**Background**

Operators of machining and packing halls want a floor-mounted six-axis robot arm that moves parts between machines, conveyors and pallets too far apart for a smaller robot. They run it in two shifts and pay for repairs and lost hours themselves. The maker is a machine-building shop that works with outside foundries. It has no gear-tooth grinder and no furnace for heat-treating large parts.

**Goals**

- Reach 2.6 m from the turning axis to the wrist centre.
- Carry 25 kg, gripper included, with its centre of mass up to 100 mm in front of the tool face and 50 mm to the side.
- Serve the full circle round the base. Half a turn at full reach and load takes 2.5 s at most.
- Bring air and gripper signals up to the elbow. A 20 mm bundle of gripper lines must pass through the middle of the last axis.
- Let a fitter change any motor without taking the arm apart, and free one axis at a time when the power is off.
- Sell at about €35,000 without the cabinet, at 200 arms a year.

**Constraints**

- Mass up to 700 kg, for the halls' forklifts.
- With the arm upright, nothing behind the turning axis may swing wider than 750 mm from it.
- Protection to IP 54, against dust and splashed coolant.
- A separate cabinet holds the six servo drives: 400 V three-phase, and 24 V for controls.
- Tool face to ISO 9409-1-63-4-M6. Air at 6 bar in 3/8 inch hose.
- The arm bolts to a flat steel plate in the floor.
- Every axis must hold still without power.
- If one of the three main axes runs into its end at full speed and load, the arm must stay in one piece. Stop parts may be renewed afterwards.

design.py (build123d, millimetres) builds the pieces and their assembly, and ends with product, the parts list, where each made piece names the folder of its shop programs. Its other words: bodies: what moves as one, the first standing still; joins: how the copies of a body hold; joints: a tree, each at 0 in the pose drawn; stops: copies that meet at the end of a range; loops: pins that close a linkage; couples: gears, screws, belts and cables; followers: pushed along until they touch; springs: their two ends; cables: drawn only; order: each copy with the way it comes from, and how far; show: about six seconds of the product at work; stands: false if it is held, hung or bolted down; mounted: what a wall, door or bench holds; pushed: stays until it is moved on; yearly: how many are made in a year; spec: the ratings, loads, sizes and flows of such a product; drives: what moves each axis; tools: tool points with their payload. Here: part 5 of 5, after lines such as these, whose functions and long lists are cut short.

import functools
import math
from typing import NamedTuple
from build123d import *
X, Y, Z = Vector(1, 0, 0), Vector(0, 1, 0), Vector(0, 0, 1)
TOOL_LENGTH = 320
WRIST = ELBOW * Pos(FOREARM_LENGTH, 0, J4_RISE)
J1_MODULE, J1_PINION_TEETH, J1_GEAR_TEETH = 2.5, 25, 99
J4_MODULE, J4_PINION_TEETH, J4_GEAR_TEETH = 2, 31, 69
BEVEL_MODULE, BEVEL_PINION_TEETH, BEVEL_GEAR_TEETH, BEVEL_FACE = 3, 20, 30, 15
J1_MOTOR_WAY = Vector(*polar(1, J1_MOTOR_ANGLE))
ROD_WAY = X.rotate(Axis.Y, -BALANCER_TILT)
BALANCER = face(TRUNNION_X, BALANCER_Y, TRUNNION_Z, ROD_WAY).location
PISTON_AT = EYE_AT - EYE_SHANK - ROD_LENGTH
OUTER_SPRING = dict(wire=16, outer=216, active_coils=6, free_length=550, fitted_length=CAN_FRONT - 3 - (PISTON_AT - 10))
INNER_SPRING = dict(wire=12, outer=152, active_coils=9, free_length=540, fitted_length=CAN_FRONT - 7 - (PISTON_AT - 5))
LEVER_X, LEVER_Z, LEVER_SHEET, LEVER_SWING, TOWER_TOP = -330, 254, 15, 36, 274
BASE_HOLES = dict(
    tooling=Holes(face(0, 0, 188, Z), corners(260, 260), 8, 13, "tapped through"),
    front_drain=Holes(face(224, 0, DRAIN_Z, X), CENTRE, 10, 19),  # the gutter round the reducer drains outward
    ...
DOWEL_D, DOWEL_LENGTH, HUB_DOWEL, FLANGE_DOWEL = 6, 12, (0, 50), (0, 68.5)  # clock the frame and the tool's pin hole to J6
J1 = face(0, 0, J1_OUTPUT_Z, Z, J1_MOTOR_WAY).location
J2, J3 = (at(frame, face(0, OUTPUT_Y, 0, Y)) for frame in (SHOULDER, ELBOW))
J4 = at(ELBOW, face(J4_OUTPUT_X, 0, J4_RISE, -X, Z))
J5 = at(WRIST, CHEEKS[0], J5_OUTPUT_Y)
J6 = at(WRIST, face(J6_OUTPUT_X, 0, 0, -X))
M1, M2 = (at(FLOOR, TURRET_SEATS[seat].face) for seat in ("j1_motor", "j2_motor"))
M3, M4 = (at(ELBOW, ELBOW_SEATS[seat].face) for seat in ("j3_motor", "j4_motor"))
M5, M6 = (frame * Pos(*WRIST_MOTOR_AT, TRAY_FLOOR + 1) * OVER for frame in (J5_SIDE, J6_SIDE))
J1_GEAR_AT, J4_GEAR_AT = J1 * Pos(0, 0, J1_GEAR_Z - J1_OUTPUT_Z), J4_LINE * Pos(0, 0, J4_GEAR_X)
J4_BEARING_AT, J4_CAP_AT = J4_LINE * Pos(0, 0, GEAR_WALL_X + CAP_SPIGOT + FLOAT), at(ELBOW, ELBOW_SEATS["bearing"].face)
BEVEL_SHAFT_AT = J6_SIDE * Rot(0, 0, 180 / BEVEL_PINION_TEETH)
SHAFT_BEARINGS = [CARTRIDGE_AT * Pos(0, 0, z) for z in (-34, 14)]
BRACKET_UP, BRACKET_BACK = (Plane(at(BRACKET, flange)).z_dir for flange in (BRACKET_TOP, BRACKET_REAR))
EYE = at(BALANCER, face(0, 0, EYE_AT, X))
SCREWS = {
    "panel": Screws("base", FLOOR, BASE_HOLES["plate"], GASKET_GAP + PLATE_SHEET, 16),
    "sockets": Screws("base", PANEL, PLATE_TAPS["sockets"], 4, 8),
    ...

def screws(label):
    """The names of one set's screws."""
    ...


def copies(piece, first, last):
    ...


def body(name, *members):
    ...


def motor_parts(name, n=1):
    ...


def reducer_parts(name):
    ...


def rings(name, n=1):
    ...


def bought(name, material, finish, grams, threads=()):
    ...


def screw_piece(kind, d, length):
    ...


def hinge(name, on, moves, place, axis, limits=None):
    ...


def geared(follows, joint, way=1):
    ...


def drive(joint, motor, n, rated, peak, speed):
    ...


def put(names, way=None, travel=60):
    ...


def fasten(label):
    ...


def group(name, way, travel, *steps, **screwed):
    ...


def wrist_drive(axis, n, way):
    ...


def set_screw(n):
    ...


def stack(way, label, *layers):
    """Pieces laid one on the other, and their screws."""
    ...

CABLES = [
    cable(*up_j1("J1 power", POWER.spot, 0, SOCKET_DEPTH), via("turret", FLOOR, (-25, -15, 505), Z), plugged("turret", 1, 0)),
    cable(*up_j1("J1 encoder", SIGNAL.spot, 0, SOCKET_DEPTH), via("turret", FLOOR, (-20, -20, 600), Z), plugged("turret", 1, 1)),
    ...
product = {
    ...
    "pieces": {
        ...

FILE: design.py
        "Earth lug": bought("crimp ring lug M5, 6 mm2", "copper", "zinc steel", 2),
        "Lock washer": bought("toothed lock washer DIN 6798 A 5.3", "steel", "zinc steel", 0.25),
        "Nut": {"bought": "ISO4032 M5"}, "Dowel": {"bought": f"ISO2338 {DOWEL_D}x{DOWEL_LENGTH}"},
        "Saddle nut": {"bought": "ISO7040 M6"}, "Set screw": {"bought": "ISO4026 M6x10"}, "Blanking screw": {"bought": "ISO4026 M8x8", "finish": "blackened steel"},
        **{s.piece: screw_piece(s.kind, s.holes.d, s.length) for s in SCREWS.values()},
    },
    "bodies": {
        "base": body("base", "Base-1", "J1 reducer output-1"),
        "stop lever": ["Stop lever-1"],
        "turret": body("turret", "Turret-1", "Stop pin-1", "Set screw-9", "J1 reducer case-1", "J1 O ring-1", "J1 bearing outer ring-1", "J1 lip seal-1", *motor_parts("J1")[:3],
                       "J2 reducer case-1", "J2 O ring-1", *motor_parts("J2")[:3], *copies("Motor O ring", 1, 2), "Damper-1", *copies("Trunnion pin", 1, 2),
                       "Chafe plate-1", "Clamp block-1", *copies("Saddle", 1, 2), "Conduit flange-1", *copies("Grease plug", 1, 4),
                       "Guide ring-1", "Cable seal-1", "Gland plate-1", *copies("Swivel bearing inner ring", 1, 2)),
        "J1 gear": body("J1 gear", "J1 reducer input-1", "J1 centre gear-1", "J1 bearing inner ring-1"),
        "J1 rotor": ["J1 motor rotor-1", "J1 pinion-1", "Set screw-1"],
        "J2 rotor": ["J2 motor rotor-1", "J2 reducer input-1"],
        "can": body("can", "Can tube-1", "Can head-1", "Can ring-1", "Can lid-1", "Guide rod-1", "Rod bush-1", *copies("Trunnion boss", 1, 2),
                    *copies("Swivel bearing outer ring", 1, 2), "Rod wiper-1", "Grease nipple-1", "Outer spring-1", "Inner spring-1"),
        "rod": ["Piston rod-1", "Piston-1", "Lock nut-1", "Rod eye-1", "Eye pin-1", "Swivel bearing outer ring-3"],
        "lower arm": body("lower arm", "Lower arm-1", "J2 reducer output-1", "J3 reducer output-1", "Rod pin-1", "Damper-2", *copies("Arm clamp block", 1, 2), "Grease plug-11",
                          *copies("Guide saddle", 1, 2), "Slide sleeve-1", *copies("Saddle", 3, 4), "Grease plug-5", "Hub O ring-1", "Middle O ring-2", "Swivel bearing inner ring-3"),
        "elbow": body("elbow", "Elbow housing-1", "J3 reducer case-1", "J3 O ring-1", *motor_parts("J3")[:3], "Motor O ring-3", "J4 reducer case-1", "J4 O ring-1",
                      "J4 bearing outer ring-1", "J4 cap-1", "J4 lip seal-1", *motor_parts("J4")[:3], "Elbow bracket-1", *copies("Saddle", 5, 6), "Conduit sleeve-1",
                      "Pilot O ring-1", "Cap O ring-1", *copies("Saddle nut", 1, 4), "Panel nut M20-2", "Panel nut M16-2",
                      "User socket-2", "Air union-2", *copies("Grease plug", 6, 9), *copies("Blanking screw", 1, 10),
                      "Gear case lid-1", "Gear case pipe-1", "Gear case dish-1", "Lid O ring-1", "Dish O ring-1", "Thrust O ring-1", "J4 bush-1", "Lock washer-4", "Earth lug-4", "Nut-2"),
        "J3 rotor": ["J3 motor rotor-1", "J3 reducer input-1"],
        "J4 gear": ["J4 reducer input-1", "J4 drive tube-1", "J4 centre gear-1", "J4 bearing inner ring-1", *copies("Drive key", 1, 2)],
        "J4 rotor": ["J4 motor rotor-1", "J4 pinion-1", "Set screw-2"],
        "forearm": body("forearm", "Forearm-1", "J4 reducer output-1", "J4 guard tube-1", *copies("Side cover", 1, 2), "Forearm hatch-1", "Fork plate-1", "Grommet-1",
                        *copies("Motor plate", 1, 2), *motor_parts("Wrist", 1)[:3], *motor_parts("Wrist", 2)[:3], *copies("Belt", 1, 2), "J5 reducer case-1", "Wrist O ring-1",
                        "J5 bearing outer ring-1", "Small O ring-1", "J4 grommet-1", "Lead grommet-1", *copies("Cover gasket", 1, 2), "Hatch gasket-1", "Fork gasket-1"),
        "J5 rotor": ["Wrist motor rotor-1", "Motor pulley-1", "Set screw-5"],
        "J5 input": ["J5 reducer input-1", "Joint pulley-1", "Set screw-6"],
        "J6 rotor": ["Wrist motor rotor-2", "Motor pulley-2", "Set screw-7"],
        "bevel shaft": ["Bevel shaft-1", "Bevel pinion-1", "Pinion shim-1", "Pinion key-1", "Pulley key-1", "Joint pulley-2", "Set screw-3", "Set screw-8", *copies("Shaft bearing inner ring", 1, 2)],
        "wrist": body("wrist", "Wrist housing-1", "Hose guide-1", "J6 guard tube-1", "J5 reducer output-1", "J6 reducer case-1", "Wrist O ring-2", "Small O ring-2",
                      "Bevel cartridge-1", "Cartridge O ring-1", "Shaft lip seal-1", "J5 bearing inner ring-1", *copies("Shaft bearing outer ring", 1, 2), *copies("Blanking screw", 11, 16)),
        "J6 input": ["J6 reducer input-1", "Bevel gear-1", "Gear shim-1", "Gear key-1", "Set screw-4"],
        "flange": body("flange", "Tool flange-1", "Wrist frame-1", "J6 hub-1", "J6 bush-1", "J6 lip seal-1", "J6 O ring-1", "J6 reducer output-1", *copies("Dowel", 1, 2)),
    },
    "joins": [
        *([name, "Can tube-1", "weld"] for name in ("Can head-1", "Can ring-1", "Trunnion boss-1", "Trunnion boss-2")),  # MIG
        ["Hose guide-1", "Wrist housing-1", "glue"],  # anaerobic flange sealant, in the milled slot
        *(["Harness insert-1", half, "clamp"] for half in copies("Harness clamp", 1, 2)),
        ["Gear case pipe-1", "Gear case lid-1", "glue"], ["Gear case pipe-1", "Gear case dish-1", "glue"],  # retaining compound, against a shoulder
        *([inner, outer, "press"] for inner, outer in (
            ("J1 guard tube-1", "Base-1"), ("J4 guard tube-1", "Forearm-1"), ("J6 guard tube-1", "Hose guide-1"),
            ("J1 grommet-1", "J1 guard tube-1"), ("J4 grommet-1", "J4 guard tube-1"), ("Lead grommet-1", "J4 guard tube-1"),
            ("J1 lip seal-1", "Turret-1"), ("J4 lip seal-1", "J4 cap-1"), ("J6 lip seal-1", "J6 hub-1"), ("Rod wiper-1", "Rod bush-1"), ("Cable seal-1", "Gland plate-1"),
            ("Rod bush-1", "Can head-1"), ("J4 bush-1", "J4 cap-1"), ("J6 bush-1", "J6 hub-1"), ("Dowel-1", "J6 hub-1"), ("Dowel-2", "Wrist frame-1"), ("Eye pin-1", "Rod eye-1"),
            *zip(copies("Swivel bearing outer ring", 1, 3), ("Trunnion boss-1", "Trunnion boss-2", "Rod eye-1")),
            ("J4 drive tube-1", "J4 centre gear-1"), ("J4 drive tube-1", "J4 reducer input-1"), ("J6 reducer input-1", "Bevel gear-1"),
            ("J1 centre gear-1", "J1 bearing inner ring-1"), ("J4 drive tube-1", "J4 bearing inner ring-1"), ("Bevel cartridge-1", "J5 bearing inner ring-1"),
            ("Bevel shaft-1", "Shaft bearing inner ring-1"), ("Bevel shaft-1", "Shaft bearing inner ring-2"), ("Shaft lip seal-1", "Bevel cartridge-1"))),
    ],
    "joints": [
        hinge("J1", "base", "turret", J1, Z, [-180, 180]),
        hinge("J2", "turret", "lower arm", J2, Y, [-55, 90]),
        hinge("J3", "lower arm", "elbow", J3, Y, [-80, 70]),
        hinge("J4", "elbow", "forearm", J4, X, [-180, 180]),
        hinge("J5", "forearm", "wrist", WRIST, Y, [-120, 120]),
        hinge("J6", "wrist", "flange", J6, X, [-360, 360]),
        hinge("J1 gear", "turret", "J1 gear", J1_GEAR_AT, Z), hinge("J1 rotor", "turret", "J1 rotor", M1, Z),
        hinge("J2 rotor", "turret", "J2 rotor", M2, Y), hinge("J3 rotor", "elbow", "J3 rotor", M3, Y),
        hinge("J4 gear", "elbow", "J4 gear", J4_BEARING_AT, X), hinge("J4 rotor", "elbow", "J4 rotor", M4, X),
        hinge("J5 input", "forearm", "J5 input", J5, Y), hinge("J5 rotor", "forearm", "J5 rotor", M5, Y),
        hinge("J6 input", "wrist", "J6 input", J6, X), hinge("bevel shaft", "wrist", "bevel shaft", SHAFT_BEARINGS[0], Y), hinge("J6 rotor", "forearm", "J6 rotor", M6, Y),
        hinge("stop lever", "base", "stop lever", Pos(LEVER_X, 0, LEVER_Z), Z, [-LEVER_SWING, LEVER_SWING]),
        hinge("trunnion", "turret", "can", BALANCER, Y),
        # The stroke is what J2 gives it; unpinned, the rod would draw in 5 mm more, until its eye meets the bush
        {"name": "stroke", "type": "slide", "on": "can", "moves": "rod", "at": BALANCER.position, "axis": ROD_WAY, "range": [0, 246]},
    ],
    "loops": [{"between": ["rod", "lower arm"], "at": EYE.position, "axis": Y}],
    "couples": [
        geared("J1 gear", "J1"), geared("J2 rotor", "J2"), geared("J3 rotor", "J3", -1), geared("J4 gear", "J4", -1), geared("J5 input", "J5"), geared("J6 input", "J6"),
        {"follows": "J1 rotor", "drive": "J1 gear", "ratio": -J1_GEAR_TEETH / J1_PINION_TEETH, "between": ["J1 pinion-1", "J1 centre gear-1"]},
        {"follows": "J4 rotor", "drive": "J4 gear", "ratio": -J4_GEAR_TEETH / J4_PINION_TEETH, "between": ["J4 pinion-1", "J4 centre gear-1"]},
        {"follows": "bevel shaft", "drive": "J6 input", "ratio": BEVEL_GEAR_TEETH / BEVEL_PINION_TEETH, "between": ["Bevel pinion-1", "Bevel gear-1"]},
        {"follows": "J5 rotor", "drive": "J5 input", "between": ["Motor pulley-1", "Joint pulley-1"], "belt": "Belt-1"},
        # This belt runs past J5, so its motor also turns once for each turn of J5, as the drive's "with" says
        {"follows": "J6 rotor", "drive": "bevel shaft", "between": ["Motor pulley-2", "Joint pulley-2"], "belt": "Belt-2"},
    ],
    "followers": [{"joint": "stop lever", "between": ["Stop lever-1", "Stop pin-1"], "pushed": True}],
    "stops": [{"joint": "stop lever", "at": way * LEVER_SWING, "between": ["Stop lever-1", buffer]} for way, buffer in ((-1, "Buffer-1"), (1, "Buffer-2"))],
    "springs": [{"copy": name, "from": ["rod", (BALANCER * Pos(0, 0, seat)).position], "to": ["can", (BALANCER * Pos(0, 0, seat + spring["fitted_length"])).position]}
                for name, spring, seat in (("Outer spring-1", OUTER_SPRING, PISTON_AT - 10), ("Inner spring-1", INNER_SPRING, PISTON_AT - 5))],
    "drives": [drive("J1", "J1", 1, 1960, 4900, 120), drive("J2", "J2", 1, 3100, 7800, 100), drive("J3", "J3", 1, 1200, 3000, 130),
               drive("J4", "J4", 1, 170, 500, 230), drive("J5", "Wrist", 1, 130, 390, 230), {**drive("J6", "Wrist", 2, 60, 180, 340), "with": "J5"}],
    "tools": [{"on": "Tool flange-1", "at": (WRIST * Pos(TOOL_LENGTH, 0, 0)).position, "payload_kg": 25}],
    "cables": CABLES,
    "order": [
        put("Base-1"), put("J1 guard tube-1", Z, 140), put(copies("Blanking screw", 17, 20), Z, 120), *stack(Z, "J1 buffers", copies("Buffer", 1, 2)),
        put("Stop lever-1", Z), put("Shoulder screw-1", Z), put("Grease plug-10", BASE_HOLES["boss"].face.z_dir), put("Middle O ring-1", Z, 230),
        *group("turret", Z, 260, put("Turret-1"), put("Guide ring-1", -Z, 110), put("J1 lip seal-1", -Z, 100),
               *group("J1 gearing", -Z, 120, put(reducer_parts("J1")), put("J1 O ring-1", Z), put("J1 centre gear-1", Z), fasten("J1 gear"), put(rings("J1"), Z)),
               fasten("J1 case"), put("Stop pin-1", -Z, 135), set_screw(9)),
        fasten("J1 output"), put(copies("Grease plug", 1, 2), Z), put("J1 grommet-1", -Z), *stack(Z, "gland", "Cable seal-1", "Gland plate-1"),
        *stack(-Z, "harness", "Harness clamp-1", "Harness insert-1", "Harness clamp-2"), *stack(-Z, "tray", "Harness tray-1"), put("Drain plug-1", J1_MOTOR_WAY),
        *group("J1 motor", Z, 120, put(motor_parts("J1")), put("Motor O ring-1", -Z, 100), put("J1 pinion-1", -Z), set_screw(1)), fasten("J1 motor"),
        *stack(-Y, "J2 damper", "Damper-1"),
        *group("lower arm", -Y, 120, put("Lower arm-1"), put(["Hub O ring-1", "Middle O ring-2"], Y), put(reducer_parts("J2"), Y), fasten("J2 output"), put("J2 O ring-1", Y),
               put(reducer_parts("J3"), Y), fasten("J3 output"), put("J3 O ring-1", Y), *stack(Y, "J3 damper", "Damper-2"), put(["Grease plug-5", "Grease plug-11"], -Y)),
        fasten("J2 case"), put(copies("Grease plug", 3, 4), Y), put("Motor O ring-2", Y), put(motor_parts("J2"), Y, 140), fasten("J2 motor"),
        # A press holds the springs while the eye goes on, and a slotted shim behind the eye holds them until the pins are in
        *group("balancer", -ROD_WAY, 520, put("Can tube-1"), put("Can head-1", ROD_WAY), put("Can ring-1", -ROD_WAY), put("Trunnion boss-1", -Y), put("Trunnion boss-2", Y),
               put(rings("Swivel", 1), -Y), put(rings("Swivel", 2), Y), put("Rod bush-1", ROD_WAY), put("Grease nipple-1", Plane(BALANCER).y_dir, 130),
               put("Outer spring-1", -ROD_WAY, 520), put("Inner spring-1", -ROD_WAY, 520),
               *group("piston", -ROD_WAY, 580, put("Piston rod-1"), put("Piston-1", -ROD_WAY), put("Lock nut-1", -ROD_WAY)),
               put("Rod wiper-1", ROD_WAY), *group("eye", ROD_WAY, 60, put("Rod eye-1"), put(rings("Swivel", 3), Y)), put("Eye pin-1", Y),
               *group("lid", -ROD_WAY, 380, put("Can lid-1"), put("Guide rod-1", ROD_WAY), fasten("guide rod")), fasten("lid")),
        put("Trunnion pin-1", -Y), fasten("near trunnion"), put("Trunnion pin-2", Y), fasten("far trunnion"), put("Rod pin-1", -Y, 170), fasten("rod pin"),
        *group("elbow", Y, 120, put("Elbow housing-1"), put([*copies("Grease plug", 6, 7), "Grease plug-9"], Y), put("Grease plug-8", -Y),
               put(copies("Blanking screw", 1, 4), -Y), put(copies("Blanking screw", 5, 8), Y), put(copies("Blanking screw", 9, 10), -X),
               *group("J4 gearing", X, 360, put(reducer_parts("J4")), put("J4 O ring-1", -X),
                      *group("drive tube", -X, 60, put("J4 drive tube-1"), put(copies("Drive key", 1, 2), Z)),
                      *group("gear case", -X, 300, put("Gear case pipe-1"), put("Gear case lid-1", -X), put("Gear case dish-1", X), put("Lid O ring-1", -X),
                             put("Dish O ring-1", X), put("Thrust O ring-1", X)),
                      put("J4 centre gear-1", -X, 80)),
               fasten("J4 case"), put(rings("J4"), -X), *stack(-X, "J4 cap", "Cap O ring-1", "J4 cap-1"), put("J4 bush-1", -X), put("J4 lip seal-1", -X), put("Pilot O ring-1", -X),
               *group("J4 motor", -X, 80, put(motor_parts("J4")), put("J4 pinion-1", X), set_screw(2)), fasten("J4 motor")),
        fasten("J3 case"), put("Motor O ring-3", Y, 160), put(motor_parts("J3"), Y, 220), fasten("J3 motor"),
        *group("forearm", X, 400, put("Forearm-1"), put("J4 guard tube-1", -X), put("Small O ring-1", -X, 380)), put(screws("J4 output"), X, 440),  # through the fork's opening
        put("J4 grommet-1", -X), put("Lead grommet-1", X, 440), put("Fork gasket-1", X, 360),
        *group("fork plate", X, 360, put("Fork plate-1"), put("Grommet-1", X)), fasten("fork plate"),
        *group("wrist", X, 200, put("Wrist housing-1"), put(copies("Blanking screw", 11, 12), Y), put(copies("Blanking screw", 13, 14), -Y)),
        put(["Wrist O ring-1", "Small O ring-2"], Y, 90), put(reducer_parts("J5"), Y, 90), fasten("J5 case"), fasten("J5 output"),
        *group("J6 gearing", X, 140, put(reducer_parts("J6")), put("Wrist O ring-2", -X, 90), put("Gear shim-1", -X), put("Gear key-1", Plane(J6).x_dir), put("Bevel gear-1", -X), set_screw(4)), fasten("J6 case"),
        *group("cartridge", -Y, 130, put("Bevel cartridge-1"), put(rings("J5"), Y, 70), put("Cartridge O ring-1", Y), put("Shaft lip seal-1", Y),
               *group("bevel shaft", Y, 110, put("Bevel shaft-1"), put(rings("Shaft", 1), -Y, 100)), put(rings("Shaft", 2), -Y),
               put("Pinion shim-1", Y), put(["Pinion key-1", "Pulley key-1"], Plane(BEVEL_SHAFT_AT).x_dir), put("Bevel pinion-1", Y), set_screw(3), put("Joint pulley-2", -Y), set_screw(8),
               lead=-300, at=WRIST.position),  # the spiral teeth turn into mesh
        fasten("cartridge"), put("Joint pulley-1", Y), set_screw(6), *wrist_drive("J5", 1, Y), *wrist_drive("J6", 2, -Y),
        put("Belt-1", Y), put("Belt-2", -Y),  # they go on slack, and each motor plate is then drawn back and tightened
        *stack(Y, "J5 cover", "Cover gasket-1", "Side cover-1"), *stack(-Y, "J6 cover", "Cover gasket-2", "Side cover-2"), *stack(-Z, "hatch", "Hatch gasket-1", "Forearm hatch-1"),
        put("J6 O ring-1", X), *group("J6 hub", X, 60, put("J6 hub-1"), put("J6 bush-1", -X), put("J6 lip seal-1", X), put("Dowel-1", X)),
        put("Wrist frame-1", X), fasten("J6 output"), *stack(X, "tool flange", "Dowel-2", "Tool flange-1"),
        *group("hose guide", -X, 151, put("Hose guide-1"), put("J6 guard tube-1", X)), fasten("hose guide"),  # the hub's bush centres it
        put("Blanking screw-15", -Z), put("Blanking screw-16", Z),  # after the wrist is greased
        put("Conduit flange-1", Y, 70), fasten("breakout"), *stack(-Y, "turret clamp", "Chafe plate-1", "Clamp block-1", copies("Saddle", 1, 2)), fasten("chafe plate"),
        *stack(-Y, "shoulder block", "Arm clamp block-1"), *stack(-Y, "shoulder clamp", "Slide sleeve-1", copies("Guide saddle", 1, 2)),
        *stack(-Y, "elbow block", "Arm clamp block-2"), *stack(-Y, "elbow clamp", copies("Saddle", 3, 4)),
        *group("bracket", Z, 60, put("Elbow bracket-1"), *stack(BRACKET_UP, "bracket clamp", "Conduit sleeve-1", copies("Saddle", 5, 6)),
               put(copies("Saddle nut", 1, 4), -BRACKET_UP, 20), put(["User socket-2", "Air union-2"], BRACKET_BACK), put(["Panel nut M20-2", "Panel nut M16-2"], -BRACKET_BACK, 20),
               fasten("bracket earth"), *(put(name, Y, 20) for name in ("Lock washer-4", "Earth lug-4", "Nut-2"))),
        fasten("bracket"),
        *stack(-X, "earth terminal", copies("Lock washer", 2, 3), copies("Earth lug", 2, 3)), put("Plate gasket-1", -X),
        *group("connector panel", -X, 100, put("Connector plate-1"), put(["Main socket-1", "Encoder socket-1"], -X), fasten("sockets"), fasten("earth"),
               put("Lock washer-1", X), put("Earth lug-1", X), put("Nut-1", X),
               put(["User socket-1", "Air union-1", *copies("Brake button", 1, 6)], -X), put(["Panel nut M20-1", "Panel nut M16-1", *copies("Panel nut M12", 1, 6)], X),
               *stack(X, "boards", copies("Spacer", 1, 4), "Battery board-1", copies("Spacer", 5, 8), "Brake board-1")),
        fasten("panel"), *stack(-X, "cell lid", "Cell lid gasket-1", "Cell lid-1"),
    ],
    "show": [
        {"move": {"J1": -40, "J2": 45, "J3": 5, "J5": 40}, "seconds": 1.3},
        {"move": {"J2": 5, "J3": -10, "J5": 95, "J6": 90}, "seconds": 1},
        {"move": {"J1": 70, "J2": -20, "J3": 20, "J4": 90, "J5": -45, "J6": -180}, "seconds": 1.5},
        {"move": {"J2": 40, "J3": -25, "J4": 0, "J5": 75, "J6": 0}, "seconds": 1.2},
        {"move": {"J1": 0, "J2": 0, "J3": 0, "J5": 0}, "seconds": 1.2},
    ],
    "stands": False,
    "mounted": ["Base-1"],
    "spec": {"grams": 600000, "volts": 400, "ip": 54, "mates": [["Tool flange-1", "PCD 63"]]},
}
